We supply motors and drives to builders of presses, feeders and printing lines. Our range stops short of their heaviest axes, so we need a large three-phase brushless servo motor with a holding brake.

1. Output: 18.6 kW at 2000 rpm, 158 N m continuous at standstill and 260 N m peak, from a 400 V class servo drive.
2. Duty: starts and reverses all day. Rotating inertia at most 0.05 kg m².
3. Shaft load: 3450 N radially at the middle of the shaft end, at 2000 rpm, for 20,000 hours without regreasing.
4. Mounting: IEC FF300, with a pilot of 250 j6, 5 mm high, and four 18.5 mm holes on a 300 mm circle. The M16 bolts are tightened from the motor's side.
5. Shaft end: 48 k6 by 110 mm, 14 x 9 mm key, M16 end thread.
6. Room: 520 mm behind the mounting face, 300 mm wide and 375 mm high with its connectors. At most 130 kg, lifted by crane.
7. With its supply off, the brake holds at least 135 N m. The drive gives it 24 V DC, 5 A at most.
8. The drive reads a multi-turn absolute encoder: 1024 sine and cosine periods, 4096 turns, 9 V DC. It also monitors a winding temperature contact.
9. Our cables end in an eight-pole M58 power plug and a 17-pole M23 feedback plug. The fitter must be able to turn the cable exit from facing the shaft to facing away, without rewiring.
10. Surroundings: 40 °C, dust and strong water jets (IP66), with no cooling air or water supplied. The skin may reach 125 °C behind its guard.
11. Whatever wears out within a year must be replaceable without opening the motor.
12. Volume is 400 a year. Works cost is at most 3,000 euros, with tooling under 150,000 euros.

We have a general machine shop, a winding room, paint and assembly. Regular suppliers cover foundry work, presswork, mouldings, forgings, profiles, sheet metal, heat treatment and plating.

---

**What the ratings ask**

At 2000 rpm, 18.6 kW is 89 N m, so standstill sets the heat and the 260 N m peak sets the strength. The 3450 N side load acts 85.5 mm ahead of the front bearing's middle, and the bearings stand 367 mm apart. The front one carries 3450 x 452.5 / 367 = 4.25 kN, or about 4.4 kN with its share of the rotor. The rear one carries about 0.8 kN.

A 6311 with a catalogue rating near 71.5 kN gives (71.5 / 4.4)³ = 4290 million turns, about 36,000 hours. At the rear a 6209, rated near 32 kN, is ample.

The shaft is lightly stressed. At the 52 mm circlip groove, 3450 N x 71 mm gives 17.7 MPa in bending. Notch factors of 4 in bending and 2.5 in torsion, at 260 N m, make that about 82 MPa, against some 200 MPa of fatigue strength in C45. I use C45, with its seal land and seats ground.

**Rotor diameter: between length and inertia**

The shaft is driven directly. A gear stage would add play on an axis that reverses all day.

With a rotor of 129 mm and a stack of 203 mm, 158 N m needs 30 kPa of shear at the rotor's surface. That is reasonable for a potted stator without a fan. Torque goes with diameter squared times length, which closes off both alternatives:

- A 115 mm rotor needs a 255 mm stack and makes the motor 523 mm long, over the limit.
- A 145 mm rotor is shorter, but its core and magnets bring the inertia to about 0.052 kg m².

The chosen rotor comes to about 0.043: core 0.022, magnets 0.011, and shaft, brake parts and rings 0.010. Eight 14 mm holes through the core remove 2 kg at 44 mm radius.

**Iron, copper and cogging**

The stator has 36 slots and the rotor eight poles. Stator sheets are 0.5 mm M400-50A, since their flux alternates; I estimate 460 W of iron loss at full speed. Rotor flux is steady, so plain DC01, 1.75 mm thick, will do. That means 116 sheets instead of 406, which the cost aim favours.

I estimate 2.85 N m per ampere. Line voltage at 2000 rpm is then 2.85 x 209.4 / 1.73 = 345 V, which is 55 V below the drive's 400 V. The winding's resistive and inductive drops under load, which add at right angles to each other, are still to be worked out. I allow 60 A at standstill and 100 A at peak, because hot magnets are weaker.

Cogging repeats every 5 degrees. Four core packets, each turned 1.25 degrees on from the last, spread one period over the stack. Four key notches in one sheet do this with a single die.

Each ring of eight magnets weighs 0.37 kg. At full speed it pulls about 157 N in the aramid band, or 12 MPa over 25.4 x 0.5 mm. The band leaves 1 mm of air.

**A frame that lets four bolts in**

The M16 bolts stand on the diagonals at 150 mm radius. A round housing would have to reach beyond 141 mm radius to hold the shields' screws outside their O-rings, which leaves less than 9 mm for a socket. I use a 266.9 mm section with a channel in each corner, which leaves 17.8 mm round each bolt's axis for a socket. The metal beside the channels takes the shield screws, and the lifting eyes stand in two of the channels. The top is flat for the connectors.

This section is constant, so it is an extrusion in 6063. A sand-cast tube would need draft and outside machining.

**Keeping hot aluminium tight**

The core is 0.09 mm tight in its seat. Aluminium outgrows steel by 0.0027 mm per degree at this diameter, so the fit alone lets go near 53 °C. A dry fit of 0.36 mm would hold, but the coil ends need resin to carry their heat to the wall anyway. I therefore pot the stator in the housing at 150 °C. Resin fills the opened seat through six grooves, and cooling closes the housing on it. About 0.07 mm of grip should remain at 125 °C. An ear on the core, potted in its way, backs this up.

The bearings have the same problem. A 120 mm seat cut straight into an aluminium shield opens by about 0.09 mm when 80 degrees warmer. Both bearings therefore run in flanged steel sleeves. Six M5 screws at about 8 kN each give 7.2 kN of friction under the front flange, against 4.4 kN. The front bearing is clamped. The rear one floats under a wave spring.

**Brake and encoder at the rear**

A brake ahead of the rotor would need its leads taken past the potted stator. Behind the rotor, it bolts to the rear shield close to the connectors. It is a bought spring-applied unit of 153 N m. The rear sleeve's nose centres it and reaches 15 mm into its bore.

The encoder sits in a pocket of the same shield. Over the 390 mm from the front bearing, the frame outgrows the shaft by about 0.45 mm when both are 100 degrees warmer. The encoder therefore stands 3 mm off the floor on a spring tether.

**Cables that turn**

Two separately turning angled sockets would need two necks and two sets of seals. One box on one neck turns both. A pin in an arc slot stops it after 180 degrees, and two screws lock it. The nine leads and cables fill about a ninth of the 36 mm neck, so they can twist, and each has 50 mm of slack. The power socket's axis is high enough for a 68 mm plug nut to clear the motor by 5 mm.

Phase leads are 10 mm², or 6 A/mm² at standstill. Earth and brake leads have service loops that let the rear end come off by 140 mm.

**Processes for 400 a year**

Both shields are sand cast in A356 and milled. Pressure dies of this size would take too much of the tooling money, which the two lamination dies need. Sand casting asks for 2 degrees of draft and 3 mm fillets. Sleeves, retainer, balance rings and swivel base are turned. The connector box is milled from sawn stock. Slot insulation is die-cut film.

**Assembly and service**

1. Wind and test the stator, lower the hot housing over it, and pot it.
2. Fit and wire the connector box while the rear is open.
3. Build the front shield, sleeve and bearing, then press them on to the finished rotor.
4. Guide the rotor in against the magnets' pull.
5. Hold the rear end 140 mm off and connect brake and earth. Release the brake and turn the shaft until its teeth engage.
6. Fit the encoder and the covers.

The shaft seal goes in from outside after the motor is closed, so it can be renewed the same way. The encoder is reached under its own cover.

**Check against the brief**

- Power and torque: to be tested, also on the buyer's cycle of starts and reverses.
- Inertia: met by calculation, 0.043 kg m² against 0.05.
- Shaft load: met by calculation, 36,000 hours. Grease life must be worked out for the bearings' running temperature, then tested.
- Flange: bolt holes met, but the front lifting eye must come out before the bolt in its channel goes in. Before release that eye must move to the flat top, so that the motor can hang from both eyes until all four bolts are tight. The pilot's tolerance is missed: it is milled to 249.966–250.016 mm, so it may lie 0.021 under j6's lower limit. Before release, finish-turning to 249.987–250.016 mm must be added, which costs each front shield a set-up on the lathe. The model still lacks both changes: the eye's move to the flat top and the pilot's finish-turning.
- Shaft end: met, 48.002–48.018 mm by 110, with key and thread.
- Room: met by the motor alone, at 471.1 mm long, 269 wide over a lifting eye and 338.8 high. The sockets reach 463 mm when turned to the rear, and about 479 mm on the way there, without the mating plugs. Facing the rear, a plug has 57 mm left, and an M58 plug is longer. The buyer must say whether the 520 mm includes it; if so, the swivel must move forward.
- Mass: met, 116.5 kg. The eyebolts are rated 150 kg.
- Brake: rated 153 N m with its supply off, and 4 A to release it. Its maker must confirm that 135 N m remain when it is hot. It holds less than the standstill torque.
- Encoder and temperature contact: met, with 1024 periods, 4096 turns, 9 V DC and a 155 °C contact.
- Plugs and turning exit: met, 180 degrees.
- IP66: to be tested. O-rings close the joints of the frame and the connector box, a lip seal closes the shaft, and the mated plugs must close the sockets.
- Skin: about 117 °C estimated, to be tested. The encoder's limit is 125 °C, so that margin is thin; its temperature beside the 96 W brake coil must be calculated before release.
- Wear: met for the nitrile seal, which may last only 3 to 12 months, but comes out from the front. The brake lining lies inside, so its wear in emergency stops is still to be calculated.
- Cost: not costed. The extruded housing, sand castings, thick rotor sheets and bought brake and encoder serve it. Works cost and tooling must both be added up before release.

The potted seat is the main trade-off: the 0.09 mm fit alone cannot hold the hot core, so the resin film must be proved at temperature.

design.py (build123d, millimetres) builds the pieces and their assembly, and ends with product, the parts list, where each made piece names the folder of its shop programs. Its other words: bodies: what moves as one, the first standing still; joins: how the copies of a body hold; joints: a tree, each at 0 in the pose drawn; holds_by: the pair that keeps a setting, or hand, or load; loose: taken away before the rest moves; stops: copies that meet at the end of a range; cables: drawn only; order: each copy with the way it comes from, and how far; show: about six seconds of the product at work; stands: false if it is held, hung or bolted down; mounted: what a wall, door or bench holds; in_place: wound, tied or threaded where it sits; yearly: how many are made in a year; spec: the ratings, loads, sizes and flows of such a product; drives: what moves each axis; tools: tool points with their payload; tolerances: datums, sizes and fits that matter, by piece. Part 1 of 2:

FILE: design.py
"""Brushless servo motor with holding brake, IEC flange FF300, 18.6 kW at 2000 rpm.

Pieces on the motor's axis are built with z along the shaft, z = 0 in the mounting face, +z to the rear and +y up.
The connector box and its base are built upright, with z = 0 in their seat on the housing's top face.
"""

import math

from build123d import *


# Envelope and flange, IEC 60072 FF300
SQUARE = 266.9
HALF = SQUARE / 2
LENGTH = 471.1
HEIGHT = 338.8
FLANGE_T = 22.9
FLANGE_R = 44
BOLT_CIRCLE, BOLT_HOLE = 300, 18.5
PILOT_D, PILOT_H = 250, 5
BREAK = 0.5  # lead-in on bores, spigots and shaft steps

# Threads: pitch, clearance hole, and the socket cap's head diameter and key
PITCH = {3: 0.5, 5: 0.8, 6: 1.0, 8: 1.25, 10: 1.5, 16: 2.0}
CORE = {3: 2.5, 5: 4.2, 6: 5.0, 8: 6.8, 10: 8.5, 16: 14.0}
CLEAR = {3: 3.4, 5: 5.5, 6: 6.6, 8: 9.0, 10: 11.0}
CAP_HEAD = {3: (5.5, 2.5), 5: (8.5, 4), 6: (10, 5), 8: (13, 6), 10: (16, 8)}
DRILL_POINT = 140

# Housing
HOUSING_END = 452
TOP_HALF = 85  # half the flat top, and the height of the side ribs' upper edge
RIB_LOW = 58
CHANNEL_R, RIB_R, GROOVE_R = 29, 7, 3.5
EXTRUDED_BORE = 236
SEAT_D = 240  # stator seat and both spigots
SPIGOT_D = 239.9
SHIELD_SCREW_R, SHIELD_SCREW_ANGLE, SHIELD_THREAD = 141, 30, 24
SHIELD_SCREWS = [(SHIELD_SCREW_R * math.cos(a), SHIELD_SCREW_R * math.sin(a)) for a in (math.radians(90 * k + 45 + s * (45 - SHIELD_SCREW_ANGLE)) for k in range(4) for s in (-1, 1))]
EYE_X, EYE_INSET, EYE_SEAT_D, EYE_SEAT_Y, EYE_SHANK, EYE_THREAD = 116, 40, 22, 84, 18, 20.5
EYES = [(EYE_X, FLANGE_T + EYE_INSET), (-EYE_X, HOUSING_END - EYE_INSET)]
SHIELD_RING_R, SHIELD_CORD, SHIELD_GROOVE_W, SHIELD_GROOVE_H = 125.25, 2.5, 3.4, 1.9  # O-ring 248 x 2.5

# Front shield
POCKET_IN, POCKET_OUT, POCKET_FLOOR, POCKET_R, WEB_RIB = 74, 115, 20, 4, 22
CAST_DRAFT, CAST_FILLET = 2, 3
NOTCH_R, NOTCH_DEPTH = 10, 13.5
FRONT_WEB_END, FRONT_HUB_R, FRONT_HUB_END = 30, 74, 42
LIP_SEAL, SEAL_AT = (52, 72, 8), 1.5  # ISO 6194 lip seal, sunk so that a spacer on the shaft's shoulder runs clear
SEAL_END = SEAL_AT + LIP_SEAL[2]
THROAT_D, THROAT_END, RELIEF_D = 70.5, 12, 104  # the circlip and the press sleeve pass the throat
FRONT_BEARING, FRONT_BEARING_AT, FRONT_BORE = (55, 120, 29), 16, 120.01  # 6311, in H7
FRONT_BEARING_END = FRONT_BEARING_AT + FRONT_BEARING[2]
FRONT_SLEEVE_SEAT, FRONT_SLEEVE_D = 127, 126.99
FRONT_SLEEVE_AT, FRONT_SLEEVE_END = 13, 47
RETAINER_D, RETAINER_T, RETAINER_PILOT_D = 148, 6, 119.9
RETAINER_PCD, RETAINER_SCREWS, RETAINER_THREAD = 138, 6, 16
RETAINER_NIP = 0.25  # the screws dish the retainer by this, so that it clamps even a ring that is 0.15 under its width
RETAINER_AT = FRONT_SLEEVE_END + RETAINER_NIP
RETAINER_PILOT_H = RETAINER_AT - FRONT_BEARING_END

# Stator: 36 slots, 8 poles
SHEET, SHEETS = 0.5, 406
CORE_AT, CORE_L = 84, SHEET * SHEETS
CORE_END = CORE_AT + CORE_L
# The core is shrunk in and then vacuum potted in its housing. The resin sets at 150 C, where the seat stands 0.27 open, and fills that gap
# from the stack's grooves: cooled, the housing grips core and resin film with 0.36 in all, and with 0.07 still at 125 C
STATOR_D, STATOR_BORE = 240.09, 131
EAR_W, EAR_TIP, EAR_WAY_W, EAR_WAY_FLOOR = 11.9, 122.2, 12, 122.5  # the ear clocks the core, and is potted fast in its way
ANCHOR_D, ANCHOR_W, POTTING_R = 243, 3, 102  # the resin keys into a groove in front of the core
SLOTS, TOOTH_W, SLOT_MOUTH, SLOT_START, SLOT_CENTRE = 36, 6, 3, 67, 95.6
SLOT_TAPER = 180 / SLOTS
SLOT_R = SLOT_CENTRE * math.sin(math.radians(SLOT_TAPER)) - TOOTH_W / 2
STACK_GROOVES, STACK_GROOVE_R, STACK_GROOVE_ANGLE = 6, 3, 35
LINER_T, LINER_PLAY, CUFF = 0.35, 0.03, 4
LAP, FOLD_R, SEPARATOR_AT = 5, 0.5, 86  # wedges and separators are channels of the same film, whose legs lap the liner
PHASE_PAPER_R, PHASE_PAPER_W = 94, 25
OVERHANG, COIL_END_L, COIL_END_R = 8, 38, 4
COIL_END = [(73, OVERHANG), (104, OVERHANG), (113, 20), (113, COIL_END_L), (85, COIL_END_L), (85, 26), (73, 18)]  # radius, distance from the core
TIES, TIE_ANGLE, TIE_T = 12, 2.4, 0.6
LEAD_R, SPLICE_ANGLE, SPLICE_D, SPLICE_L = 109, 6, 10.5, 24
TAIL_D = 5.8  # the bore of a 16 mm2 barrel, for a phase's 16 wires of 14.1 mm2 in all
LEAD_D, BUNDLE_Y, BUNDLE_AT = 5.2, 110, 372  # the leads lie side by side over the brake
SWITCH_R, SWITCH_ANGLE, SWITCH_D, SWITCH_H, SWITCH_CAP_T, SWITCH_CAP_H = 104, 113, 9, 5, 1, 10

# Rotor
POLES, MAGNET_RINGS, MAGNET_ARC, MAGNET_T, GLUE = 8, 8, 38, 6, 0.05
POLE_SHEET = 1.75
POLE_SHEETS = round(CORE_L / POLE_SHEET)
ROTOR_D, ROTOR_BORE, LIGHTENING_PCD, LIGHTENING_D = 116, 59.96, 88, 14  # the bore is shrunk on at 250 C
MAGNET_D = ROTOR_D + 2 * MAGNET_T
MAGNET_PITCH = CORE_L / MAGNET_RINGS
PACKETS = 4  # each is turned on to the next of the sheet's four key notches
SKEW = 360 / math.lcm(SLOTS, POLES) / PACKETS  # one period of cogging over the stack
PACKET_TURN = 360 / PACKETS + SKEW
POLE_RIB_W, POLE_RIB_H, POLE_RIB_R = 6.9, 1.8, 0.9  # the ribs that place the magnets
MAGNET_PLACES = [(CORE_AT + k * MAGNET_PITCH, k * PACKETS // MAGNET_RINGS * SKEW + 360 * pole / POLES) for k in range(MAGNET_RINGS) for pole in range(POLES)]
BAND_T, BAND_LAP = 0.5, 5
BALANCE_T, BALANCE_WEB, BALANCE_RECESS, BALANCE_BORE = 10, 6, 112, 59.95  # still tight at 100 C
CORE_KEY, CORE_KEYWAY, CORE_NOTCH = (14, 9, 200), 5.5, (14.1, 34)  # DIN 6885 A; the notch's width and top

# Brake, spring applied, drawn released
BRAKE_AT, BRAKE_END, BRAKE_D, BRAKE_BORE = 337, 401, 200, 100
BRAKE_PLATE_T, BRAKE_DISC_T, BRAKE_PLAY = 10, 11.7, 0.15
BRAKE_DISC_AT = BRAKE_AT + BRAKE_PLATE_T + BRAKE_PLAY
ARMATURE_AT = BRAKE_DISC_AT + BRAKE_DISC_T + BRAKE_PLAY
BRAKE_MAGNET_AT = ARMATURE_AT + BRAKE_PLATE_T
BRAKE_DISC_D, BRAKE_POST_PCD, BRAKE_POST_D, BRAKE_POSTS = 168, 183, 12, 6
BRAKE_COIL = (68, 84, 24)  # inner and outer radius, depth
BRAKE_SOCKET_AT, BRAKE_SOCKET, BRAKE_PLUG = (-22, 89.5), (12, 8, 9), (5, 6, 12)  # on the magnet's back
BRAKE_PCD, BRAKE_SCREWS, BRAKE_THREAD = 122, 6, 17
HUB_AT, HUB_L, HUB_BORE, SPLINE_ROOT, SPLINE_TIP, SPLINES = 345, 30, 55, 88, 96, 24
SPLINE_W, SPLINE_L, SPLINE_POINT, HUB_NOSE_D = 5, 15, 3, 82  # the nose centres the disc; the pointed teeth meet it after the rear bearing has entered
HUB_KEY, HUB_KEYWAY = (16, 10, 40), 6  # DIN 6885 A

# Rear shield, encoder and cover
REAR_FACE, REAR_SPIGOT_H, REAR_COUNTERBORE_D, REAR_COUNTERBORE_H = 465, 6, 18, 4
REAR_WEB = HOUSING_END - REAR_SPIGOT_H
REAR_SEAT_AT = REAR_WEB - 1
CUP_R, CUP_AT, BOSS_R, BOSS_AT = 81, 412, 72, 406  # the cup round the encoder, and the boss on its end
NOSE_D, NOSE_AT, REAR_FLANGE_D, REAR_SLEEVE_SEAT, REAR_SLEEVE_D = 99.9, 386, 140, 94, 93.97  # the rear bearing's sleeve, whose nose centres the brake
REAR_BEARING, REAR_BEARING_AT, REAR_BORE = (45, 85, 19), 388, 85.02  # 6209, floating in H7
REAR_BEARING_END = REAR_BEARING_AT + REAR_BEARING[2]
WAVE_H, WAVE_T, WAVE_OUT, WAVE_IN, WAVES = 4, 0.8, 84, 75, 4
WAVE_SEAT = REAR_BEARING_END + WAVE_H
ENCODER_POCKET_D, ENCODER_FLOOR, ENCODER_HOLE_D = 142, 417, 56
COVER_D, COVER_PCD, COVER_PILOT_D, COVER_PILOT_H, COVER_THREAD = 182, 164, 141.9, 5, 12
COUNTERSINK_D = 11.2  # ISO 10642 M5
ENCODER_D, ENCODER_END, ENCODER_STUB_D, ENCODER_STUB_L, ENCODER_SHAFT_END = 50, 444, 10, 10, 440
ENCODER_AT, ENCODER_SOCKET_AT = ENCODER_FLOOR + 3, 435  # clear of the floor: hot, the frame outgrows the shaft by 0.5
TETHER_T, TETHER_R, TETHER_ANGLE, TETHER_THREAD = 0.3, 54, 30, 7.5
TETHER_RING, TETHER_H, TETHER_LEAF = (30, 38), 11, 10  # inner and outer radius, height over the floor, width of the leaves
GROMMET_AT, GROMMET_D, GROMMET_BORE = 430, 16, 5  # the hole passes the encoder's plug
EARTH_AT, EARTH_SEAT_D, EARTH_SEAT_H, EARTH_THREAD, WASHER_T = (0, 101.5), 28, 1.6, 12.5, 0.7
LUG_T, LUG_REACH, LUG_L, LUG_RISE = 1.2, 12, 12, 6

# Shaft, end to IEC 60072: 48 k6 x 110, key DIN 6885 14 x 9, end hole DIN 332 M16
SHAFT_D, SHAFT_OUT, SHAFT_THREAD = 48.01, 110, 36
KEY, KEYWAY, KEY_FIT = (14, 9, 79), 5.7, 0.02  # keys h9 in keyways P9 sit tight
SEAL_LAND_D, SEAL_LAND_END, SEAL_LEAD = 51.89, SEAL_END + BREAK, 20
FRONT_SEAT_D, COLLAR_D, CORE_SEAT_D, MIDDLE_D, HUB_SEAT_D, SHOULDER_D, REAR_SEAT_D = 55.01, 68, 60.04, 59.5, 54.99, 53, 45.01
CLIP_T, CLIP_GROOVE_W, CLIP_GROOVE_D, CORE_GROOVE_D = 2, 2.15, 52, 57  # DIN 471 55 x 2 and 60 x 2
COLLAR_END, CORE_CLIP_AT, CORE_SEAT_END, HUB_SEAT_END, SHAFT_END = CORE_AT - BALANCE_WEB, CORE_END + BALANCE_WEB, 301, 382, 410
ENCODER_THREAD = 22

# Swivel base and connector box
SWIVEL_AT = 402
BASE_SEAT_D, BASE_SEAT_H = 102, 0.5  # a level face for the seal
BASE_D, BASE_T, BASE_PCD, BASE_THREAD = 98, 5, 82, 12.5  # the disc stays clear of the rear shield
PILOT_SEAT_D, BASE_PILOT_D, BASE_PILOT_H, BASE_RING_D, BASE_RING_H = 44, 43.9, 4, 49.4, 1.5
CABLE_HOLE_D, BUSH_SEAT_H, BUSH_FLANGE_T, BUSH_L = 40, 6.2, 2, 13
NECK_D, NECK_SEAT_D, NECK_H, NECK_BORE = 49.94, 50, 21.5, 36
NECK_STEP, NECK_STEP_Z, NECK_LEAD, NECK_LEAD_W = 2, 14.5, 30, 0.7  # the bore is wider where the locking screws break in, so that the O-ring passes them untouched
LOCK_Z, LOCK_GROOVE_D, LOCK_GROOVE_W = 11.5, 45, 5.6
NECK_RING_Z, NECK_RING_D, NECK_RING_W = 18.5, 47.6, 2
STOP_R, STOP_ANGLE, STOP_D, STOP_L, STOP_SLOT_W, STOP_SLOT_H, SWIVEL_RANGE = 31, -45, 6, 12, 6.4, 3, 180
STOP_BORE, STOP_SUNK = 5.97, 9.4  # the pin is pressed into the box
STOP_END = math.degrees((STOP_SLOT_W - STOP_D) / 2 / STOP_R)
BOX_W, BOX_H, BOX_FRONT, BOX_EDGE_R = 102, HEIGHT - SQUARE + BASE_SEAT_H, -40, 2
BOX_BROW, BOX_TOP_END, BOX_HEEL, BOX_SLOPE = (4, 5), 3, 9, 26.5  # chamfer over the front; rear slope in degrees off upright
BOX_REAR = BOX_TOP_END + (BOX_H - BOX_HEEL) * math.tan(math.radians(BOX_SLOPE))
BOX_SIDE = [(BOX_FRONT, BASE_T), (BOX_REAR, BASE_T), (BOX_REAR, BOX_HEEL), (BOX_TOP_END, BOX_H), (BOX_FRONT + BOX_BROW[0], BOX_H), (BOX_FRONT, BOX_H - BOX_BROW[1])]
RECESS_H, RECESS_R = 6, 8
RECESS = [(-22, 0), (42, 0), (42, 30), (-3, 17.5)]
ROOM_W, ROOM_FLOOR, ROOM_TOP, ROOM_FRONT, ROOM_R = 80, 22, 65, -27, 6.5
BAY_H, BAY_R, PORT_DEPTH = 2, 3.5, 14
POWER_AT, POWER_FLANGE, POWER_HOLES, POWER_PORT = (-19, 39.5), 58, 49, 30  # M58 receptacle, high enough for a plug's nut of 68
FEEDBACK_AT, FEEDBACK_FLANGE, FEEDBACK_HOLES, FEEDBACK_PORT = (32, 45.5), 32, 25, 20  # M23 receptacle
POWER_BAY = (POWER_AT, POWER_FLANGE + 0.4, POWER_FLANGE + 0.4)
FEEDBACK_BAY = ((FEEDBACK_AT[0], POWER_AT[1]), 33, POWER_FLANGE + 0.4)
SOCKET_FLANGE_T, POWER_L, FEEDBACK_L, PIN_TAIL, SMALL_THREAD = 3, 23, 18, 12, 6.5
POWER_PIN_R, SMALL_PIN_R, SHROUD, BARREL_WALL = 10.5, 11.5, 3, 0.7
LID_T, LID_W, LID_L, LID_R, LID_MIDDLE = 3, 102, 70, 4, 37  # measured down the slope
LID_SCREWS = [(side * x, y) for x, y in ((47, 26), (30, -29.5)) for side in (-1, 1)]
LID_RING, LID_GROOVE_W, LID_GROOVE_H, LID_RING_OFFSET = (85, 57, 9), 2, 1.2, 3.5
SLOPE = Plane(origin=(0, BOX_TOP_END + LID_MIDDLE * math.sin(math.radians(BOX_SLOPE)), BOX_H - LID_MIDDLE * math.cos(math.radians(BOX_SLOPE))), x_dir=(-1, 0, 0), z_dir=(0, math.cos(math.radians(BOX_SLOPE)), math.sin(math.radians(BOX_SLOPE))))
BAYS = Plane.XZ.offset(-BOX_FRONT - BAY_H)

LABEL_AT, LABEL_L, LABEL_ARC, LABEL_DOWN = 403, 40, 9, 2.5
WRAP_T, WRAP_L = 1.2, 104
GRIP_RIB_R, GRIP = 0.6, 0.12  # ribs inside the sleeve and the dust cap, and how far they are pressed back


def polar(r, degrees):
    return r * math.cos(math.radians(degrees)), r * math.sin(math.radians(degrees))


def circle_of(pcd, count, first=0):
    return [polar(pcd / 2, first + 360 * k / count) for k in range(count)]


def square_of(centre, side):
    return [(centre[0] + i * side / 2, centre[1] + j * side / 2) for i in (-1, 1) for j in (-1, 1)]


def chamfered(points):
    """The corners of an outline; a third number breaks that corner."""
    out = []
    for before, (r, z, *size), after in zip(points[-1:] + points, points, points[1:] + points):
        for other in (before, after) if size else ():
            share = size[0] / math.dist((r, z), other[:2])
            out.append((r + (other[0] - r) * share, z + (other[1] - z) * share))
        out += [] if size else [(r, z)]
    return out


def half_section(points):
    """A sketch to revolve about z, from (radius, z) corners."""
    with BuildSketch(Plane.XZ) as section:
        with BuildLine():
            Polyline(chamfered(points), close=True)
        make_face()
    return section.sketch


def turned(points):
    with BuildPart() as part:
        revolve(half_section(points), Axis.Z)
    return part.part


def ring(inside, outside, z0, z1, size=0):
    return [(d / 2, z, size)[: 3 if size and d else 2] for d, z in ((inside, z0), (outside, z0), (outside, z1), (inside, z1))]


def drill_depth(d, thread):
    return thread + 2.5 * PITCH[d]


def tapped_hole(d, thread):
    """A blind tapped hole from z = 0 down, with its countersink and the tap drill's point."""
    r, depth = CORE[d] / 2, drill_depth(d, thread)
    point = r / math.tan(math.radians(DRILL_POINT / 2))
    return turned([(0, 0), (d * 0.55, 0), (d / 2, -d * 0.05), (d / 2, -thread), (r, -thread), (r, -depth), (0, -depth - point)])


def facing_front(z):
    return Plane(origin=(0, 0, z), x_dir=(1, 0, 0), z_dir=(0, 0, -1))


def facing_up(x, y, z):
    return Plane(origin=(x, y, z), x_dir=(-1, 0, 0), z_dir=(0, 1, 0))


def corners_at(sketch, x, y):
    return [v for v in sketch.vertices() if math.dist((abs(v.X), abs(v.Y)), (x, y)) < 0.01]


def shield_groove(z, way):
    return ring(2 * SHIELD_RING_R - SHIELD_GROOVE_W, 2 * SHIELD_RING_R + SHIELD_GROOVE_W, z, z + way * SHIELD_GROOVE_H)


# ---------------------------------------------------------------- frame


def housing_outline():
    """Flat top, corner channels, and round sides between two ribs."""
    waist = math.sqrt(HALF**2 - RIB_LOW**2)
    with BuildSketch() as outline:
        with BuildLine():
            quarter = [(waist, RIB_LOW), (HALF, RIB_LOW), (HALF, TOP_HALF), (TOP_HALF, TOP_HALF), (TOP_HALF, HALF)]
            for side in (1, -1):  # the underside repeats the top
                Polyline([(x, side * y) for x, y in quarter] + [(-x, side * y) for x, y in quarter[::-1]])
                ThreePointArc((side * waist, RIB_LOW), (side * HALF, 0), (side * waist, -RIB_LOW))
        make_face()
        fillet(corners_at(outline, TOP_HALF, TOP_HALF), CHANNEL_R)
        fillet(corners_at(outline, TOP_HALF, HALF) + corners_at(outline, HALF, TOP_HALF) + corners_at(outline, HALF, RIB_LOW), RIB_R)
        fillet(corners_at(outline, waist, RIB_LOW), GROOVE_R)
    return outline.sketch


def make_housing():
    seat = SEAT_D / 2
    with BuildPart() as housing:
        with BuildSketch(Plane.XY.offset(FLANGE_T)):
            add(housing_outline())
            Circle(EXTRUDED_BORE / 2, mode=Mode.SUBTRACT)
        extrude(amount=HOUSING_END - FLANGE_T)
        revolve(half_section([(0, FLANGE_T), (seat + BREAK, FLANGE_T), (seat, FLANGE_T + BREAK), (seat, CORE_END), (0, CORE_END)]), Axis.Z, mode=Mode.SUBTRACT)
        revolve(half_section([(0, HOUSING_END), (seat + BREAK, HOUSING_END), (seat, HOUSING_END - BREAK), (seat, REAR_SEAT_AT), (0, REAR_SEAT_AT)]), Axis.Z, mode=Mode.SUBTRACT)
        revolve(half_section(ring(0, ANCHOR_D, CORE_AT - ANCHOR_W, CORE_AT)), Axis.Z, mode=Mode.SUBTRACT)
        with BuildSketch(Plane.XY.offset(FLANGE_T)):  # the way for the stator's ear
            Rectangle(EAR_WAY_FLOOR, EAR_WAY_W, align=(Align.MIN, Align.CENTER))
        extrude(amount=HOUSING_END - FLANGE_T, mode=Mode.SUBTRACT)
        with Locations(facing_front(FLANGE_T), Plane.XY.offset(HOUSING_END)), Locations(*SHIELD_SCREWS):
            add(tapped_hole(10, SHIELD_THREAD), mode=Mode.SUBTRACT)
        with Locations(*[facing_up(x, EYE_SEAT_Y, z) for x, z in EYES]):
            Cylinder(EYE_SEAT_D / 2, 10, align=(Align.CENTER, Align.CENTER, Align.MIN), mode=Mode.SUBTRACT)
            add(tapped_hole(10, EYE_THREAD), mode=Mode.SUBTRACT)
        with Locations(facing_up(0, HALF - BASE_SEAT_H, SWIVEL_AT)):
            Cylinder(BASE_SEAT_D / 2, 2 * BASE_SEAT_H, align=(Align.CENTER, Align.CENTER, Align.MIN), mode=Mode.SUBTRACT)
            CounterBoreHole(PILOT_SEAT_D / 2, BASE_RING_D / 2, BASE_RING_H, depth=BUSH_SEAT_H)
            Hole(CABLE_HOLE_D / 2, depth=25)
            with Locations(*circle_of(BASE_PCD, 4, 45)):
                add(tapped_hole(5, BASE_THREAD), mode=Mode.SUBTRACT)
    return housing.part


def pocket_outline(depth):
    """The four pockets between the hub, the pilot ring and the diagonal ribs, so deep under the pilot's face."""
    lean = depth * math.tan(math.radians(CAST_DRAFT))
    with BuildSketch() as pockets:
        Circle(POCKET_OUT - lean)
        Circle(POCKET_IN + lean, mode=Mode.SUBTRACT)
        for angle in (45, -45):
            Rectangle(SQUARE, WEB_RIB + 2 * lean, rotation=angle, mode=Mode.SUBTRACT)
        fillet(pockets.vertices(), POCKET_R + 1 - lean)
    return pockets.sketch


def cast_pocket(above=0):
    """One of them, with its draft and the fillet at its floor."""
    with BuildPart() as pocket:
        loft([Pos(0, 0, z) * pocket_outline(z + PILOT_H).faces().sort_by(Axis.X)[-1] for z in (-PILOT_H - above, POCKET_FLOOR)], ruled=True)
        fillet(pocket.faces().sort_by(Axis.Z)[-1].edges(), CAST_FILLET)
    return pocket.part


def notch_outline():
    """The notches for the shield screws, on both sides of each ear."""
    x, y = SHIELD_SCREWS[0]
    side = SHIELD_SCREW_R - NOTCH_R
    cos, sin = math.cos(math.radians(SHIELD_SCREW_ANGLE)), math.sin(math.radians(SHIELD_SCREW_ANGLE))
    out = HALF + 15
    with BuildSketch() as notches:
        with BuildLine():
            Polyline((x, y + NOTCH_R), (out, y + NOTCH_R), (out, (side - out * cos) / sin), (side * cos, side * sin))
            RadiusArc((side * cos, side * sin), (x, y + NOTCH_R), NOTCH_R)
        make_face()
        mirror(about=Plane.XZ)
    with BuildSketch() as all_round:
        with PolarLocations(0, 4):
            add(notches.sketch)
    return all_round.sketch


FRONT_BORES = [(0, -PILOT_H), (LIP_SEAL[1] / 2 + BREAK, -PILOT_H), (LIP_SEAL[1] / 2, BREAK - PILOT_H), (LIP_SEAL[1] / 2, SEAL_END), (THROAT_D / 2, SEAL_END), (THROAT_D / 2, THROAT_END), (FRONT_SLEEVE_SEAT / 2, THROAT_END), (FRONT_SLEEVE_SEAT / 2, FRONT_HUB_END - BREAK), (FRONT_SLEEVE_SEAT / 2 + BREAK, FRONT_HUB_END), (0, FRONT_HUB_END)]
RETAINER_HOLES = circle_of(RETAINER_PCD, RETAINER_SCREWS)


def drafted(r, height):
    return r + height * math.tan(math.radians(CAST_DRAFT))


def circular_edge(part, r, z):
    return [e for e in part.edges().filter_by(GeomType.CIRCLE) if abs(e.radius - r) < 0.01 and abs(e.arc_center.Z - z) < 0.01]


def make_front_shield():
    hub_root = drafted(FRONT_HUB_R, FRONT_HUB_END - FRONT_WEB_END)
    with BuildPart() as shield:
        with BuildSketch():
            RectangleRounded(SQUARE, SQUARE, FLANGE_R)
        extrude(amount=FLANGE_T)
        extrude(notch_outline(), amount=NOTCH_DEPTH, dir=(0, 0, 1), mode=Mode.SUBTRACT)
        revolve(half_section([(0, -PILOT_H), (PILOT_D / 2, -PILOT_H, BREAK), (PILOT_D / 2, 0), (0, 0)]), Axis.Z)
        revolve(half_section([(0, FLANGE_T), (SPIGOT_D / 2, FLANGE_T), (SPIGOT_D / 2, FRONT_WEB_END, BREAK), (hub_root, FRONT_WEB_END), (FRONT_HUB_R, FRONT_HUB_END), (0, FRONT_HUB_END)]), Axis.Z)
        fillet(circular_edge(shield, hub_root, FRONT_WEB_END), CAST_FILLET)
        with PolarLocations(0, 4):
            add(cast_pocket(), mode=Mode.SUBTRACT)
        revolve(half_section(FRONT_BORES), Axis.Z, mode=Mode.SUBTRACT)
        revolve(half_section(shield_groove(FLANGE_T, -1)), Axis.Z, mode=Mode.SUBTRACT)
        with Locations(*circle_of(BOLT_CIRCLE, 4, 45)):
            Hole(BOLT_HOLE / 2)
        with Locations(*SHIELD_SCREWS):
            Hole(CLEAR[10] / 2)
        with Locations((0, 0, FRONT_HUB_END)), Locations(*RETAINER_HOLES):
            add(tapped_hole(5, RETAINER_THREAD), mode=Mode.SUBTRACT)
    return shield.part


FRONT_SLEEVE = [
    (RELIEF_D / 2, FRONT_SLEEVE_AT), (FRONT_SLEEVE_D / 2, FRONT_SLEEVE_AT, BREAK), (FRONT_SLEEVE_D / 2, FRONT_HUB_END), (RETAINER_D / 2, FRONT_HUB_END),
    (RETAINER_D / 2, FRONT_SLEEVE_END, BREAK), (FRONT_BORE / 2, FRONT_SLEEVE_END, BREAK), (FRONT_BORE / 2, FRONT_BEARING_AT), (RELIEF_D / 2, FRONT_BEARING_AT, BREAK),
]


def make_front_sleeve():  # steel, bolted by its flange, so that the bearing keeps its fit when the shield grows hot
    with BuildPart() as sleeve:
        revolve(half_section(FRONT_SLEEVE), Axis.Z)
        with Locations((0, 0, FRONT_SLEEVE_END)), Locations(*RETAINER_HOLES):
            Hole(CLEAR[5] / 2)
    return sleeve.part


RETAINER = [(RELIEF_D / 2, -RETAINER_PILOT_H, BREAK), (RETAINER_PILOT_D / 2, -RETAINER_PILOT_H, BREAK), (RETAINER_PILOT_D / 2, 0), (RETAINER_D / 2, 0, BREAK), (RETAINER_D / 2, RETAINER_T, BREAK), (RELIEF_D / 2, RETAINER_T, BREAK)]


def make_bearing_retainer():
    with BuildPart() as retainer:
        revolve(half_section(RETAINER), Axis.Z)
        with Locations(*RETAINER_HOLES):
            Hole(CLEAR[5] / 2)
    return retainer.part


COVER_RING_D = ENCODER_POCKET_D + 2 * SHIELD_GROOVE_W
REAR_BORES = [(0, BOSS_AT), (REAR_SLEEVE_SEAT / 2 + BREAK, BOSS_AT), (REAR_SLEEVE_SEAT / 2, BOSS_AT + BREAK), (REAR_SLEEVE_SEAT / 2, WAVE_SEAT), (ENCODER_HOLE_D / 2, WAVE_SEAT), (ENCODER_HOLE_D / 2, ENCODER_FLOOR), (ENCODER_POCKET_D / 2, ENCODER_FLOOR), (ENCODER_POCKET_D / 2, REAR_FACE - SHIELD_GROOVE_H), (COVER_RING_D / 2, REAR_FACE - SHIELD_GROOVE_H), (COVER_RING_D / 2, REAR_FACE), (0, REAR_FACE)]
CUP_ROOT, BOSS_ROOT = drafted(CUP_R, REAR_WEB - CUP_AT), drafted(BOSS_R, CUP_AT - BOSS_AT)
BRAKE_HOLES, TETHER_HOLES = circle_of(BRAKE_PCD, BRAKE_SCREWS), circle_of(2 * TETHER_R, 2, TETHER_ANGLE)


def make_rear_shield():
    with BuildPart() as shield:
        with BuildSketch(Plane.XY.offset(HOUSING_END)):
            add(housing_outline())
        extrude(amount=REAR_FACE - HOUSING_END)
        revolve(half_section([(0, BOSS_AT), (BOSS_R, BOSS_AT), (BOSS_ROOT, CUP_AT), (CUP_R, CUP_AT), (CUP_ROOT, REAR_WEB), (SPIGOT_D / 2, REAR_WEB, BREAK), (SPIGOT_D / 2, HOUSING_END), (0, HOUSING_END)]), Axis.Z)
        fillet(circular_edge(shield, CUP_ROOT, REAR_WEB) + circular_edge(shield, BOSS_ROOT, CUP_AT), CAST_FILLET)
        revolve(half_section(REAR_BORES), Axis.Z, mode=Mode.SUBTRACT)
        revolve(half_section(shield_groove(HOUSING_END, 1)), Axis.Z, mode=Mode.SUBTRACT)
        with Locations((0, 0, REAR_FACE)):
            with Locations(*SHIELD_SCREWS):
                CounterBoreHole(CLEAR[10] / 2, REAR_COUNTERBORE_D / 2, REAR_COUNTERBORE_H)
            with Locations(*circle_of(COVER_PCD, 4, 45)):
                add(tapped_hole(5, COVER_THREAD), mode=Mode.SUBTRACT)
        with Locations((0, 0, ENCODER_FLOOR)):
            with Locations(*BRAKE_HOLES):
                Hole(CLEAR[8] / 2)
            with Locations(*TETHER_HOLES):
                add(tapped_hole(3, TETHER_THREAD), mode=Mode.SUBTRACT)
        with Locations((*EARTH_AT, REAR_WEB + EARTH_SEAT_H)), Locations(facing_front(0)):
            Cylinder(EARTH_SEAT_D / 2, EARTH_SEAT_H, align=(Align.CENTER, Align.CENTER, Align.MIN), mode=Mode.SUBTRACT)
            add(tapped_hole(6, EARTH_THREAD), mode=Mode.SUBTRACT)
        with Locations(facing_up(0, CUP_R, GROMMET_AT)):
            Hole(GROMMET_D / 2, depth=15)
    return shield.part


REAR_SLEEVE = [
    (REAR_BORE / 2, NOSE_AT, BREAK), (NOSE_D / 2, NOSE_AT, BREAK), (NOSE_D / 2, BRAKE_END), (REAR_FLANGE_D / 2, BRAKE_END), (REAR_FLANGE_D / 2, BOSS_AT, BREAK),
    (REAR_SLEEVE_D / 2, BOSS_AT), (REAR_SLEEVE_D / 2, WAVE_SEAT - BREAK, BREAK), (REAR_BORE / 2, WAVE_SEAT - BREAK),
]


def make_rear_sleeve():  # steel, its flange clamped between the brake and the shield
    with BuildPart() as sleeve:
        revolve(half_section(REAR_SLEEVE), Axis.Z)
        with Locations((0, 0, BOSS_AT)), Locations(*BRAKE_HOLES):
            Hole(CLEAR[8] / 2)
    return sleeve.part


COVER_T = LENGTH - REAR_FACE
COVER = [(0, -COVER_PILOT_H), (COVER_PILOT_D / 2, -COVER_PILOT_H, BREAK), (COVER_PILOT_D / 2, 0), (COVER_D / 2, 0), (COVER_D / 2, COVER_T, 1.5), (0, COVER_T)]


def make_encoder_cover():
    with BuildPart() as cover:
        revolve(half_section(COVER), Axis.Z)
        with Locations((0, 0, COVER_T)), Locations(*circle_of(COVER_PCD, 4, 45)):
            CounterSinkHole(CLEAR[5] / 2, COUNTERSINK_D / 2, counter_sink_angle=90)
    return cover.part


# ---------------------------------------------------------------- stator


def slot_flank(u, inset=0):
    """Half the slot's width at u from the axis: the teeth have parallel sides."""
    return u * math.tan(math.radians(SLOT_TAPER)) - (TOOTH_W / 2 + inset) / math.cos(math.radians(SLOT_TAPER))


def slot_outline(start, inset=0):
    """A slot along +x with its round floor, so much inside the iron."""
    u, v = polar(SLOT_R - inset, 90 + SLOT_TAPER)
    with BuildSketch() as slot:
        with BuildLine():
            Polyline((SLOT_CENTRE + u, v), (start, slot_flank(start, inset)), (start, -slot_flank(start, inset)), (SLOT_CENTRE + u, -v))
            ThreePointArc((SLOT_CENTRE + u, -v), (SLOT_CENTRE + SLOT_R - inset, 0), (SLOT_CENTRE + u, v))
        make_face()
    return slot.sketch


def make_stator_lamination():
    with BuildPart() as lamination:
        with BuildSketch():
            Circle(STATOR_D / 2)
            Rectangle(EAR_TIP, EAR_W, align=(Align.MIN, Align.CENTER))
            Circle(STATOR_BORE / 2, mode=Mode.SUBTRACT)
            with PolarLocations(0, SLOTS):
                add(slot_outline(SLOT_START), mode=Mode.SUBTRACT)
            with PolarLocations(STATOR_BORE / 2, SLOTS):
                Rectangle(2 * SLOT_MOUTH, SLOT_MOUTH, mode=Mode.SUBTRACT)
            with PolarLocations(STATOR_D / 2, STACK_GROOVES, start_angle=STACK_GROOVE_ANGLE):
                Circle(STACK_GROOVE_R, mode=Mode.SUBTRACT)
        extrude(amount=SHEET)
    return lamination.part


LINER_START, LINER_L, LINED = SLOT_START + LINER_PLAY, CORE_L + 2 * CUFF, LINER_PLAY + LINER_T


def make_slot_liner():
    with BuildPart() as liner:
        with BuildSketch():
            add(slot_outline(LINER_START, LINER_PLAY))
            add(slot_outline(SLOT_START, LINED), mode=Mode.SUBTRACT)
        extrude(amount=LINER_L)
    return liner.part


def slot_band(start, end, inset, fold=0):
    """The slot between two distances from the axis, with its inner corners rounded."""
    with BuildSketch() as band:
        Polygon((start, -slot_flank(start, inset)), (end, -slot_flank(end, inset)), (end, slot_flank(end, inset)), (start, slot_flank(start, inset)), align=None)
        if fold:
            fillet(band.vertices().group_by(Axis.X)[0], fold)
    return band.sketch


def in_channel(back):
    return slot_band(back + LINER_T, back + LAP, LINED + LINER_T, FOLD_R)


def slot_channel(back):
    """Film folded to a U across the slot, its legs outward along the liner."""
    with BuildPart() as channel:
        with BuildSketch():
            add(slot_band(back, back + LAP, LINED, FOLD_R + LINER_T))
            add(in_channel(back), mode=Mode.SUBTRACT)
        extrude(amount=LINER_L)
    return channel.part


def make_slot_wedge():  # closes the slot under the tooth tips
    return slot_channel(LINER_START)


def make_slot_separator():  # between the slot's two coil sides
    return slot_channel(SEPARATOR_AT)


def phase_paper_section(z):
    return half_section(ring(2 * PHASE_PAPER_R, 2 * (PHASE_PAPER_R + LINER_T), z, z + PHASE_PAPER_W))


def make_phase_paper():
    with BuildPart() as paper:
        revolve(phase_paper_section(0), Axis.Z)
    return paper.part


def coil_end_section(grow=0):
    with BuildSketch(Plane.XZ) as section:
        Polygon(*COIL_END, align=None)
        fillet(section.vertices(), COIL_END_R)
        if grow:
            offset(amount=grow)
    return section.sketch


SPLICES = [polar(LEAD_R, 90 + k * SPLICE_ANGLE) for k in (-1, 0, 1)]


def make_winding():  # 36 coils of 17 turns, four paths in star: 345 V at 2000 rpm, 2.85 N m per ampere; drawn as their envelope
    with BuildSketch() as coil_sides:
        add(in_channel(LINER_START))
        add(slot_band(LINER_START + LAP, SEPARATOR_AT, LINED))
        add(in_channel(SEPARATOR_AT))
        add(slot_outline(SEPARATOR_AT + LAP, LINED))
    with BuildPart() as winding:
        with Locations((0, 0, CORE_L)):
            add(Solid.revolve(coil_end_section().face(), 360, Axis.Z))
        revolve(phase_paper_section(CORE_L + COIL_END_L - PHASE_PAPER_W), Axis.Z, mode=Mode.SUBTRACT)
        mirror(about=Plane.XY.offset(CORE_L / 2))
        with BuildSketch(Plane.XY.offset(-OVERHANG - COIL_END_R)):
            with PolarLocations(0, SLOTS):
                add(coil_sides.sketch)
        extrude(amount=CORE_L + 2 * (OVERHANG + COIL_END_R))
        with BuildSketch(Plane.XY.offset(CORE_L + COIL_END_L - COIL_END_R)), Locations(*SPLICES):  # the phases' tails
            Circle(TAIL_D / 2)
        extrude(amount=COIL_END_R + SPLICE_L / 2)
    return winding.part


def make_lacing():
    with BuildPart() as tie:
        revolve(coil_end_section(TIE_T), Axis.Z, TIE_ANGLE)
        revolve(coil_end_section(), Axis.Z, TIE_ANGLE, mode=Mode.SUBTRACT)
    return tie.part


TIE_TURNS = [180 / TIES + 360 * k / TIES for k in range(TIES)]
TIE_PLACES = [Pos(0, 0, CORE_AT) * Rot(0, 0, a + TIE_ANGLE / 2) * Rot(180, 0, 0) for a in TIE_TURNS] + [Pos(0, 0, CORE_END) * Rot(0, 0, a - TIE_ANGLE / 2) for a in TIE_TURNS]


def make_potting():  # drawn between the coil ends and the housing and in the grooves, without its film on the core and its fill in the coils
    reach = COIL_END_L - 2 * COIL_END_R
    with BuildPart() as potting:
        revolve(half_section(ring(2 * POTTING_R, SEAT_D, CORE_AT - reach, CORE_AT)), Axis.Z)
        revolve(half_section(ring(2 * POTTING_R, ANCHOR_D, CORE_AT - ANCHOR_W, CORE_AT)), Axis.Z)
        revolve(half_section(ring(2 * POTTING_R, EXTRUDED_BORE, CORE_END, CORE_END + reach)), Axis.Z)
        with BuildSketch(Plane.XY.offset(CORE_AT)):
            with PolarLocations(STATOR_D / 2, STACK_GROOVES, start_angle=STACK_GROOVE_ANGLE):
                Circle(STACK_GROOVE_R)
            Circle(SEAT_D / 2, mode=Mode.INTERSECT)
        extrude(amount=CORE_L)
        with Locations(facing_front(CORE_AT), (0, 0, CORE_END)):
            add(Solid.revolve(coil_end_section().face(), 360, Axis.Z), mode=Mode.SUBTRACT)
        with Locations(*TIE_PLACES):
            add(make_lacing(), mode=Mode.SUBTRACT)
    return potting.part


# ---------------------------------------------------------------- rotor


def shaft_outline(stock=0):
    """From the tip to the rear end; stock stands on the ground diameters."""
    end, land, front, core, hub, rear = (d / 2 + stock for d in (SHAFT_D, SEAL_LAND_D, FRONT_SEAT_D, CORE_SEAT_D, HUB_SEAT_D, REAR_SEAT_D))
    groove = lambda r, z, d=CLIP_GROOVE_D: [(r, z), (d / 2, z), (d / 2, z + CLIP_GROOVE_W), (r, z + CLIP_GROOVE_W)]
    return [
        (0, -SHAFT_OUT), (end, -SHAFT_OUT, 1 + stock), (end, 0), (SEAL_LAND_D / 2 - BREAK, 0), (land, (BREAK + stock) / math.tan(math.radians(SEAL_LEAD))), (land, SEAL_LAND_END), (front, SEAL_LAND_END, BREAK + stock),
        *groove(front, FRONT_BEARING_AT - CLIP_GROOVE_W), (front, FRONT_BEARING_END), (COLLAR_D / 2, FRONT_BEARING_END, BREAK), (COLLAR_D / 2, COLLAR_END, BREAK),
        (core, COLLAR_END), *groove(core, CORE_CLIP_AT, CORE_GROOVE_D), (core, CORE_SEAT_END), (MIDDLE_D / 2, CORE_SEAT_END + 2), (MIDDLE_D / 2, HUB_AT, BREAK), (hub, HUB_AT),
        *groove(hub, HUB_AT + HUB_L), (hub, HUB_SEAT_END, BREAK + stock), (SHOULDER_D / 2, HUB_SEAT_END), (SHOULDER_D / 2, REAR_BEARING_AT, BREAK),
        (rear, REAR_BEARING_AT), (rear, SHAFT_END, 1 + stock), (0, SHAFT_END),
    ]


KEYWAY_FLOOR, CORE_KEYWAY_FLOOR, HUB_KEYWAY_FLOOR = SHAFT_D / 2 - KEYWAY, ROTOR_BORE / 2 - CORE_KEYWAY, HUB_BORE / 2 - HUB_KEYWAY
CORE_KEY_AT, HUB_KEY_AT = CORE_AT + CORE_L / 2, HUB_AT + HUB_L - 1 - HUB_KEY[2] / 2


def make_shaft():
    with BuildPart() as shaft:
        revolve(half_section(shaft_outline()), Axis.Z)
        with BuildSketch(facing_up(0, KEYWAY_FLOOR, -SHAFT_OUT)):
            SlotOverall(2 * KEY[2], KEY[0], rotation=90)
        with BuildSketch(facing_up(0, CORE_KEYWAY_FLOOR, CORE_KEY_AT)):
            SlotOverall(CORE_KEY[2], CORE_KEY[0], rotation=90)
        with BuildSketch(facing_up(0, HUB_KEYWAY_FLOOR, HUB_KEY_AT)):
            SlotOverall(HUB_KEY[2], HUB_KEY[0], rotation=90)
        extrude(amount=10, mode=Mode.SUBTRACT)
        with Locations(facing_front(-SHAFT_OUT)):
            add(tapped_hole(16, SHAFT_THREAD), mode=Mode.SUBTRACT)
        with Locations((0, 0, SHAFT_END)):  # the encoder's seat and thread
            CounterSinkHole(ENCODER_STUB_D / 2, ENCODER_STUB_D / 2 + BREAK, depth=ENCODER_STUB_L + 1, counter_sink_angle=90)
            add(tapped_hole(5, ENCODER_THREAD), mode=Mode.SUBTRACT)
    return shaft.part


def make_rotor_lamination():
    with BuildPart() as lamination:
        with BuildSketch():
            Circle(ROTOR_D / 2)
            with PolarLocations(ROTOR_D / 2, POLES, start_angle=180 / POLES):
                RectangleRounded(2 * POLE_RIB_H, POLE_RIB_W, POLE_RIB_R)
            Circle(ROTOR_BORE / 2, mode=Mode.SUBTRACT)
            for k in range(PACKETS):
                Rectangle(*CORE_NOTCH, rotation=-k * PACKET_TURN, align=(Align.CENTER, Align.MIN), mode=Mode.SUBTRACT)
            with Locations(*circle_of(LIGHTENING_PCD, POLES, 180 / POLES)):
                Circle(LIGHTENING_D / 2, mode=Mode.SUBTRACT)
        extrude(amount=POLE_SHEET)
    return lamination.part


BALANCE_RING = [(BALANCE_BORE / 2, 0, BREAK), (MAGNET_D / 2, 0), (MAGNET_D / 2, BALANCE_T, BREAK), (BALANCE_RECESS / 2, BALANCE_T, BREAK), (BALANCE_RECESS / 2, BALANCE_WEB), (BALANCE_BORE / 2, BALANCE_WEB, BREAK)]


def make_balance_ring():  # its rim holds the balancing putty
    return turned(BALANCE_RING)


def make_magnet():
    with BuildPart() as magnet:
        revolve(half_section(ring(ROTOR_D + 2 * GLUE, MAGNET_D, GLUE, MAGNET_PITCH - GLUE)), Axis.Z, MAGNET_ARC)
    return magnet.part


def make_rotor_band():
    return turned(ring(MAGNET_D, MAGNET_D + 2 * BAND_T, -BAND_LAP, CORE_L + BAND_LAP))


# ---------------------------------------------------------------- connector box


def swivel_base_outline():
    neck, collar = NECK_D / 2, (NECK_D + NECK_STEP) / 2
    groove = lambda below, d, z, w: [(below, z - w / 2), (d / 2, z - w / 2), (d / 2, z + w / 2), (neck, z + w / 2)]
    return [
        (NECK_BORE / 2, -BASE_PILOT_H, BREAK), (BASE_PILOT_D / 2, -BASE_PILOT_H, BREAK), (BASE_PILOT_D / 2, 0), (BASE_D / 2, 0), (BASE_D / 2, BASE_T, 1), (collar, BASE_T),
        *groove(collar, LOCK_GROOVE_D, LOCK_Z, LOCK_GROOVE_W), *groove(neck, NECK_RING_D, NECK_RING_Z, NECK_RING_W), (neck, NECK_H, BREAK), (NECK_BORE / 2, NECK_H, 1),
    ]


def stop_slot(width):
    """The arc in the base that the box's stop pin runs in."""
    with BuildSketch(Plane.XY.offset(BASE_T)) as slot:
        SlotArc(Edge.make_circle(STOP_R, start_angle=STOP_END, end_angle=SWIVEL_RANGE - STOP_END), width, rotation=STOP_ANGLE)
    return slot.sketch


def make_swivel_base():
    with BuildPart() as base:
        revolve(half_section(swivel_base_outline()), Axis.Z)
        with Locations((0, 0, BASE_T)), Locations(*circle_of(BASE_PCD, 4, 45)):
            CounterSinkHole(CLEAR[5] / 2, COUNTERSINK_D / 2, counter_sink_angle=90)
        extrude(stop_slot(STOP_SLOT_W), amount=STOP_SLOT_H, dir=(0, 0, -1), mode=Mode.SUBTRACT)
    return base.part


def recess_outline():
    """The step low in each side of the box, where the locking screw sits."""
    with BuildSketch() as recess:
        Polygon(*RECESS, align=None)
        fillet(corners_at(recess, -RECESS[-1][0], RECESS[-1][1]), RECESS_R)
    return recess.sketch


def lid_ring_path(grow=0):
    with BuildSketch() as path:
        with Locations((0, LID_RING_OFFSET)):
            RectangleRounded(LID_RING[0] + 2 * grow, LID_RING[1] + 2 * grow, LID_RING[2] + grow)
    return path.sketch


NECK_MOUTH_D, NECK_LEAD_H = NECK_SEAT_D + NECK_STEP, NECK_LEAD_W / math.tan(math.radians(NECK_LEAD))
NECK_BORES = [(0, BASE_T), (NECK_MOUTH_D / 2 + BREAK, BASE_T), (NECK_MOUTH_D / 2, BASE_T + BREAK), (NECK_MOUTH_D / 2, NECK_STEP_Z), (NECK_SEAT_D / 2 + NECK_LEAD_W, NECK_STEP_Z), (NECK_SEAT_D / 2, NECK_STEP_Z + NECK_LEAD_H), (NECK_SEAT_D / 2, ROOM_FLOOR + 1), (0, ROOM_FLOOR + 1)]

def make_connector_box():
    with BuildPart() as box:
        with BuildSketch(Plane.YZ):
            Polygon(*BOX_SIDE, align=None)
        extrude(amount=BOX_W / 2, both=True)
        fillet([e for e in box.edges() if abs(e.center().X) > 1 and e.center().Z > BOX_H - BOX_BROW[1]], BOX_EDGE_R)
        for x in (BOX_W / 2 - RECESS_H, -BOX_W / 2):
            extrude(Plane.YZ.offset(x) * recess_outline(), amount=RECESS_H, dir=(1, 0, 0), mode=Mode.SUBTRACT)
        with BuildSketch(Plane.XZ.offset(-ROOM_FRONT)):
            with Locations((0, (ROOM_FLOOR + ROOM_TOP) / 2)):
                RectangleRounded(ROOM_W, ROOM_TOP - ROOM_FLOOR, ROOM_R)
        extrude(amount=ROOM_FRONT - BOX_REAR, mode=Mode.SUBTRACT)
        with BuildSketch(BAYS):
            for centre, width, height in (POWER_BAY, FEEDBACK_BAY):
                with Locations(centre):
                    RectangleRounded(width, height, BAY_R)
        extrude(amount=BAY_H, mode=Mode.SUBTRACT)
        for centre, port, holes in ((POWER_AT, POWER_PORT, POWER_HOLES), (FEEDBACK_AT, FEEDBACK_PORT, FEEDBACK_HOLES)):
            with Locations(BAYS):
                with Locations(centre):
                    Hole(port / 2, depth=PORT_DEPTH)
                with Locations(*square_of(centre, holes)):
                    add(tapped_hole(3, SMALL_THREAD), mode=Mode.SUBTRACT)
        revolve(half_section(NECK_BORES), Axis.Z, mode=Mode.SUBTRACT)
        with Locations(polar(STOP_R, STOP_ANGLE)), Locations(facing_front(BASE_T)):
            Hole(STOP_BORE / 2, depth=STOP_SUNK + 1)
        with Locations((0, 0, LOCK_Z)):
            Cylinder(5 / 2, BOX_W, rotation=(0, 90, 0), mode=Mode.SUBTRACT)  # M5 for the locking screws
        with BuildSketch(SLOPE):
            add(lid_ring_path(LID_GROOVE_W / 2))
            add(lid_ring_path(-LID_GROOVE_W / 2), mode=Mode.SUBTRACT)
        extrude(amount=-LID_GROOVE_H, mode=Mode.SUBTRACT)
        with Locations(SLOPE), Locations(*LID_SCREWS):
            add(tapped_hole(3, SMALL_THREAD), mode=Mode.SUBTRACT)
    return box.part


def make_box_cover():
    with BuildPart() as cover:
        with BuildSketch():
            RectangleRounded(LID_W, LID_L, LID_R)
            with Locations(*LID_SCREWS):
                Circle(CLEAR[3] / 2, mode=Mode.SUBTRACT)
        extrude(amount=LID_T)
    return cover.part


# ---------------------------------------------------------------- bought parts


def socket_screw(section, key, top, depth):
    with BuildPart() as screw:
        revolve(half_section(section), Axis.Z)
        with BuildSketch(Plane.XY.offset(top)):
            RegularPolygon(key / 2, 6, major_radius=False)
        extrude(amount=-depth, mode=Mode.SUBTRACT)
    return screw.part


def make_cap_screw(d, length):
    head, key = CAP_HEAD[d]
    return socket_screw([(0, -length), (d / 2, -length, min(0.12 * d, 0.6)), (d / 2, 0), (head / 2, 0), (head / 2, d, d / 10), (0, d)], key, d, 0.55 * d)


def make_countersunk_screw():
    return socket_screw([(0, -16), (2.5, -16, 0.5), (2.5, -3.1), (COUNTERSINK_D / 2, 0), (0, 0)], 3, 0, 2.2)


def make_o_ring(bore, cord):
    with BuildPart() as o_ring:
        Torus((bore + cord) / 2, cord / 2)
    return o_ring.part


def make_box_o_ring():
    path = lid_ring_path().wire()
    with BuildPart() as o_ring:
        with BuildSketch(Plane(origin=path @ 0, z_dir=path % 0)):
            Circle(0.75)
        sweep(path=path)
    return o_ring.part


def bearing_sizes(bore, outside, width):
    """The pitch radius of its balls, and their radius."""
    return (bore + outside) / 4, 0.155 * (outside - bore)


def make_inner_ring(bore, outside, width):
    pitch, ball = bearing_sizes(bore, outside, width)
    with BuildPart() as inner:
        revolve(half_section(ring(bore, 2 * (pitch - 0.6 * ball), 0, width, 1)), Axis.Z)
        with Locations((0, 0, width / 2)), PolarLocations(pitch, 8):
            Sphere(ball, rotation=(0, 90, 0))
    return inner.part


def make_outer_ring(bore, outside, width):
    pitch, ball = bearing_sizes(bore, outside, width)
    with BuildPart() as outer:
        revolve(half_section(ring(2 * (pitch + 0.6 * ball), outside, 0, width, 1)), Axis.Z)
        for z in (1.2, width - 2.4):  # its seals
            revolve(half_section(ring(2 * (pitch - 0.6 * ball) + 0.1, 2 * (pitch + ball), z, z + 1.2)), Axis.Z)
        with Locations((0, 0, width / 2)):
            Torus(pitch, ball + 0.04, mode=Mode.SUBTRACT)
    return outer.part


def make_circlip(groove):
    with BuildPart() as clip:
        with BuildSketch():
            with Locations((0, 1)):
                Circle(groove / 2 + 4.5)
            with Locations((-6, -groove / 2 - 3), (6, -groove / 2 - 3)):
                Circle(3.6)
                Circle(1.25, mode=Mode.SUBTRACT)
            Circle(groove / 2, mode=Mode.SUBTRACT)
            Rectangle(5, groove, align=(Align.CENTER, Align.MAX), mode=Mode.SUBTRACT)
        extrude(amount=CLIP_T)
    return clip.part


def make_wave_spring():
    steps = 8 * WAVES
    with BuildPart() as spring:
        sections = []
        for k in range(steps):  # its ends are a step apart
            z = (WAVE_H - WAVE_T) * (1 - math.cos(2 * math.pi * WAVES * k / steps)) / 2
            sections.append(half_section(ring(WAVE_IN, WAVE_OUT, z, z + WAVE_T)).face().rotate(Axis.Z, 360 * k / steps))
        loft(sections, ruled=True)
    return spring.part


def make_lip_seal():  # its open side and spring lip face outward, at z = 0; grease lies between that lip and the second one
    lip, outside, width = SEAL_LAND_D / 2, LIP_SEAL[1] / 2, LIP_SEAL[2]
    web = width - 2.5
    return turned([(outside - 2.5, 0), (outside, 0), (outside, width, BREAK), (lip + 1.5, width), (lip, width - 0.3), (lip, width - 0.6), (lip + 1.3, web), (lip, 3), (lip, 2.5), (lip + 1, 1), (lip + 3.5, 1), (lip + 3.5, web), (outside - 2.5, web)])


def make_key():
    with BuildPart() as key:
        with BuildSketch():
            SlotOverall(2 * KEY[2], KEY[0] + KEY_FIT, rotation=90)
            Rectangle(2 * KEY[0], KEY[2], align=(Align.CENTER, Align.MAX), mode=Mode.SUBTRACT)
        extrude(amount=KEY[1])
        chamfer(key.faces().sort_by(Axis.Z)[0].edges() + key.faces().sort_by(Axis.Z)[-1].edges(), 0.4)
    return key.part


def make_sunk_key(width, height, length):
    with BuildPart() as key:
        with BuildSketch():
            SlotOverall(length, width + KEY_FIT, rotation=90)
        extrude(amount=height)
        chamfer(key.edges().filter_by(Axis.Z, reverse=True), 0.4)
    return key.part


def spline_outline(play):
    with BuildSketch() as spline:
        Circle(SPLINE_ROOT / 2 + play)
        with PolarLocations(SPLINE_ROOT / 2, SPLINES):
            Rectangle(SPLINE_TIP - SPLINE_ROOT + 2 * play, SPLINE_W + 2 * play)
    return spline.sketch


def make_brake_hub():
    root, flank, point = SPLINE_ROOT / 2, SPLINE_W / 2, SPLINE_L + SPLINE_POINT
    with BuildPart() as tooth:
        with BuildSketch(Plane.YZ.offset(root - 1)):
            Polygon((-flank, 0), (flank, 0), (flank, SPLINE_L), (BREAK, point), (-BREAK, point), (-flank, SPLINE_L), align=None)
        extrude(amount=SPLINE_TIP / 2 - root + 1)
        chamfer(tooth.edges().group_by(Axis.Z)[-1].sort_by(Axis.X)[-1], 1)
    with BuildPart() as hub:
        revolve(half_section([(0, 0), (root, 0), (root, point + 1), (HUB_NOSE_D / 2, HUB_L), (0, HUB_L)]), Axis.Z)
        with PolarLocations(0, SPLINES):
            add(tooth.part)
        with Locations(facing_front(0)):
            CounterSinkHole(HUB_BORE / 2, HUB_BORE / 2 + 1, counter_sink_angle=90)
        with BuildSketch():
            Rectangle(HUB_KEY[0] + 0.04, HUB_KEYWAY_FLOOR + HUB_KEY[1] + 0.3, align=(Align.CENTER, Align.MIN))
        extrude(amount=HUB_L, mode=Mode.SUBTRACT)
    return hub.part


def make_brake_disc():
    with BuildPart() as disc:
        revolve(half_section(ring(0, BRAKE_DISC_D, 0, BRAKE_DISC_T)), Axis.Z)
        extrude(spline_outline(0.04), amount=BRAKE_DISC_T, mode=Mode.SUBTRACT)
        revolve(half_section([(0, 0), (SPLINE_TIP / 2 + 1, 0), (SPLINE_ROOT / 2 - 1, 2), (0, 2)]), Axis.Z, mode=Mode.SUBTRACT)  # lead-in
    return disc.part


def make_brake_plate():
    with BuildPart() as plate:
        revolve(half_section(ring(BRAKE_BORE + 4, BRAKE_D, 0, BRAKE_PLATE_T)), Axis.Z)
        chamfer(circular_edge(plate, BRAKE_D / 2, 0), 2)
        with Locations(*circle_of(BRAKE_POST_PCD, BRAKE_POSTS)):
            add(make_cap_screw(6, 8), rotation=(180, 0, 0))
            Cylinder(BRAKE_POST_D / 2, BRAKE_MAGNET_AT - BRAKE_AT, align=(Align.CENTER, Align.CENTER, Align.MIN))
    return plate.part


def make_brake_armature():
    with BuildPart() as armature:
        revolve(half_section(ring(BRAKE_BORE + 4, BRAKE_D, 0, BRAKE_PLATE_T)), Axis.Z)
        with Locations(*circle_of(BRAKE_POST_PCD, BRAKE_POSTS)):
            Hole(BRAKE_POST_D / 2 + 0.05)
    return armature.part


def make_brake_coil():
    return turned(ring(2 * BRAKE_COIL[0], 2 * BRAKE_COIL[1], 1, BRAKE_COIL[2]))


def make_brake_magnet():
    with BuildPart() as magnet:
        revolve(half_section(ring(BRAKE_BORE, BRAKE_D, 0, BRAKE_END - BRAKE_MAGNET_AT, 1)), Axis.Z)
        revolve(half_section(ring(2 * BRAKE_COIL[0], 2 * BRAKE_COIL[1], 0, BRAKE_COIL[2])), Axis.Z, mode=Mode.SUBTRACT)
        with Locations((0, 0, BRAKE_END - BRAKE_MAGNET_AT)), Locations(*BRAKE_HOLES):
            add(tapped_hole(8, BRAKE_THREAD), mode=Mode.SUBTRACT)
        with Locations((*BRAKE_SOCKET_AT, BRAKE_END - BRAKE_MAGNET_AT + BRAKE_SOCKET[2] / 2)):  # the coil's keyed socket
            Box(*BRAKE_SOCKET)
            add(keyed_plug(*BRAKE_PLUG), rotation=(0, -90, 0), mode=Mode.SUBTRACT)
    return magnet.part


def keyed_plug(width, height, length, play=0):
    with BuildPart() as plug:
        Box(width - play, height - play, length, align=(Align.CENTER, Align.CENTER, Align.MIN))
        with Locations((width / 4, height / 2 - play, length / 4)):
            Box(1.5 - play, 1.2, length / 2)
    return plug.part
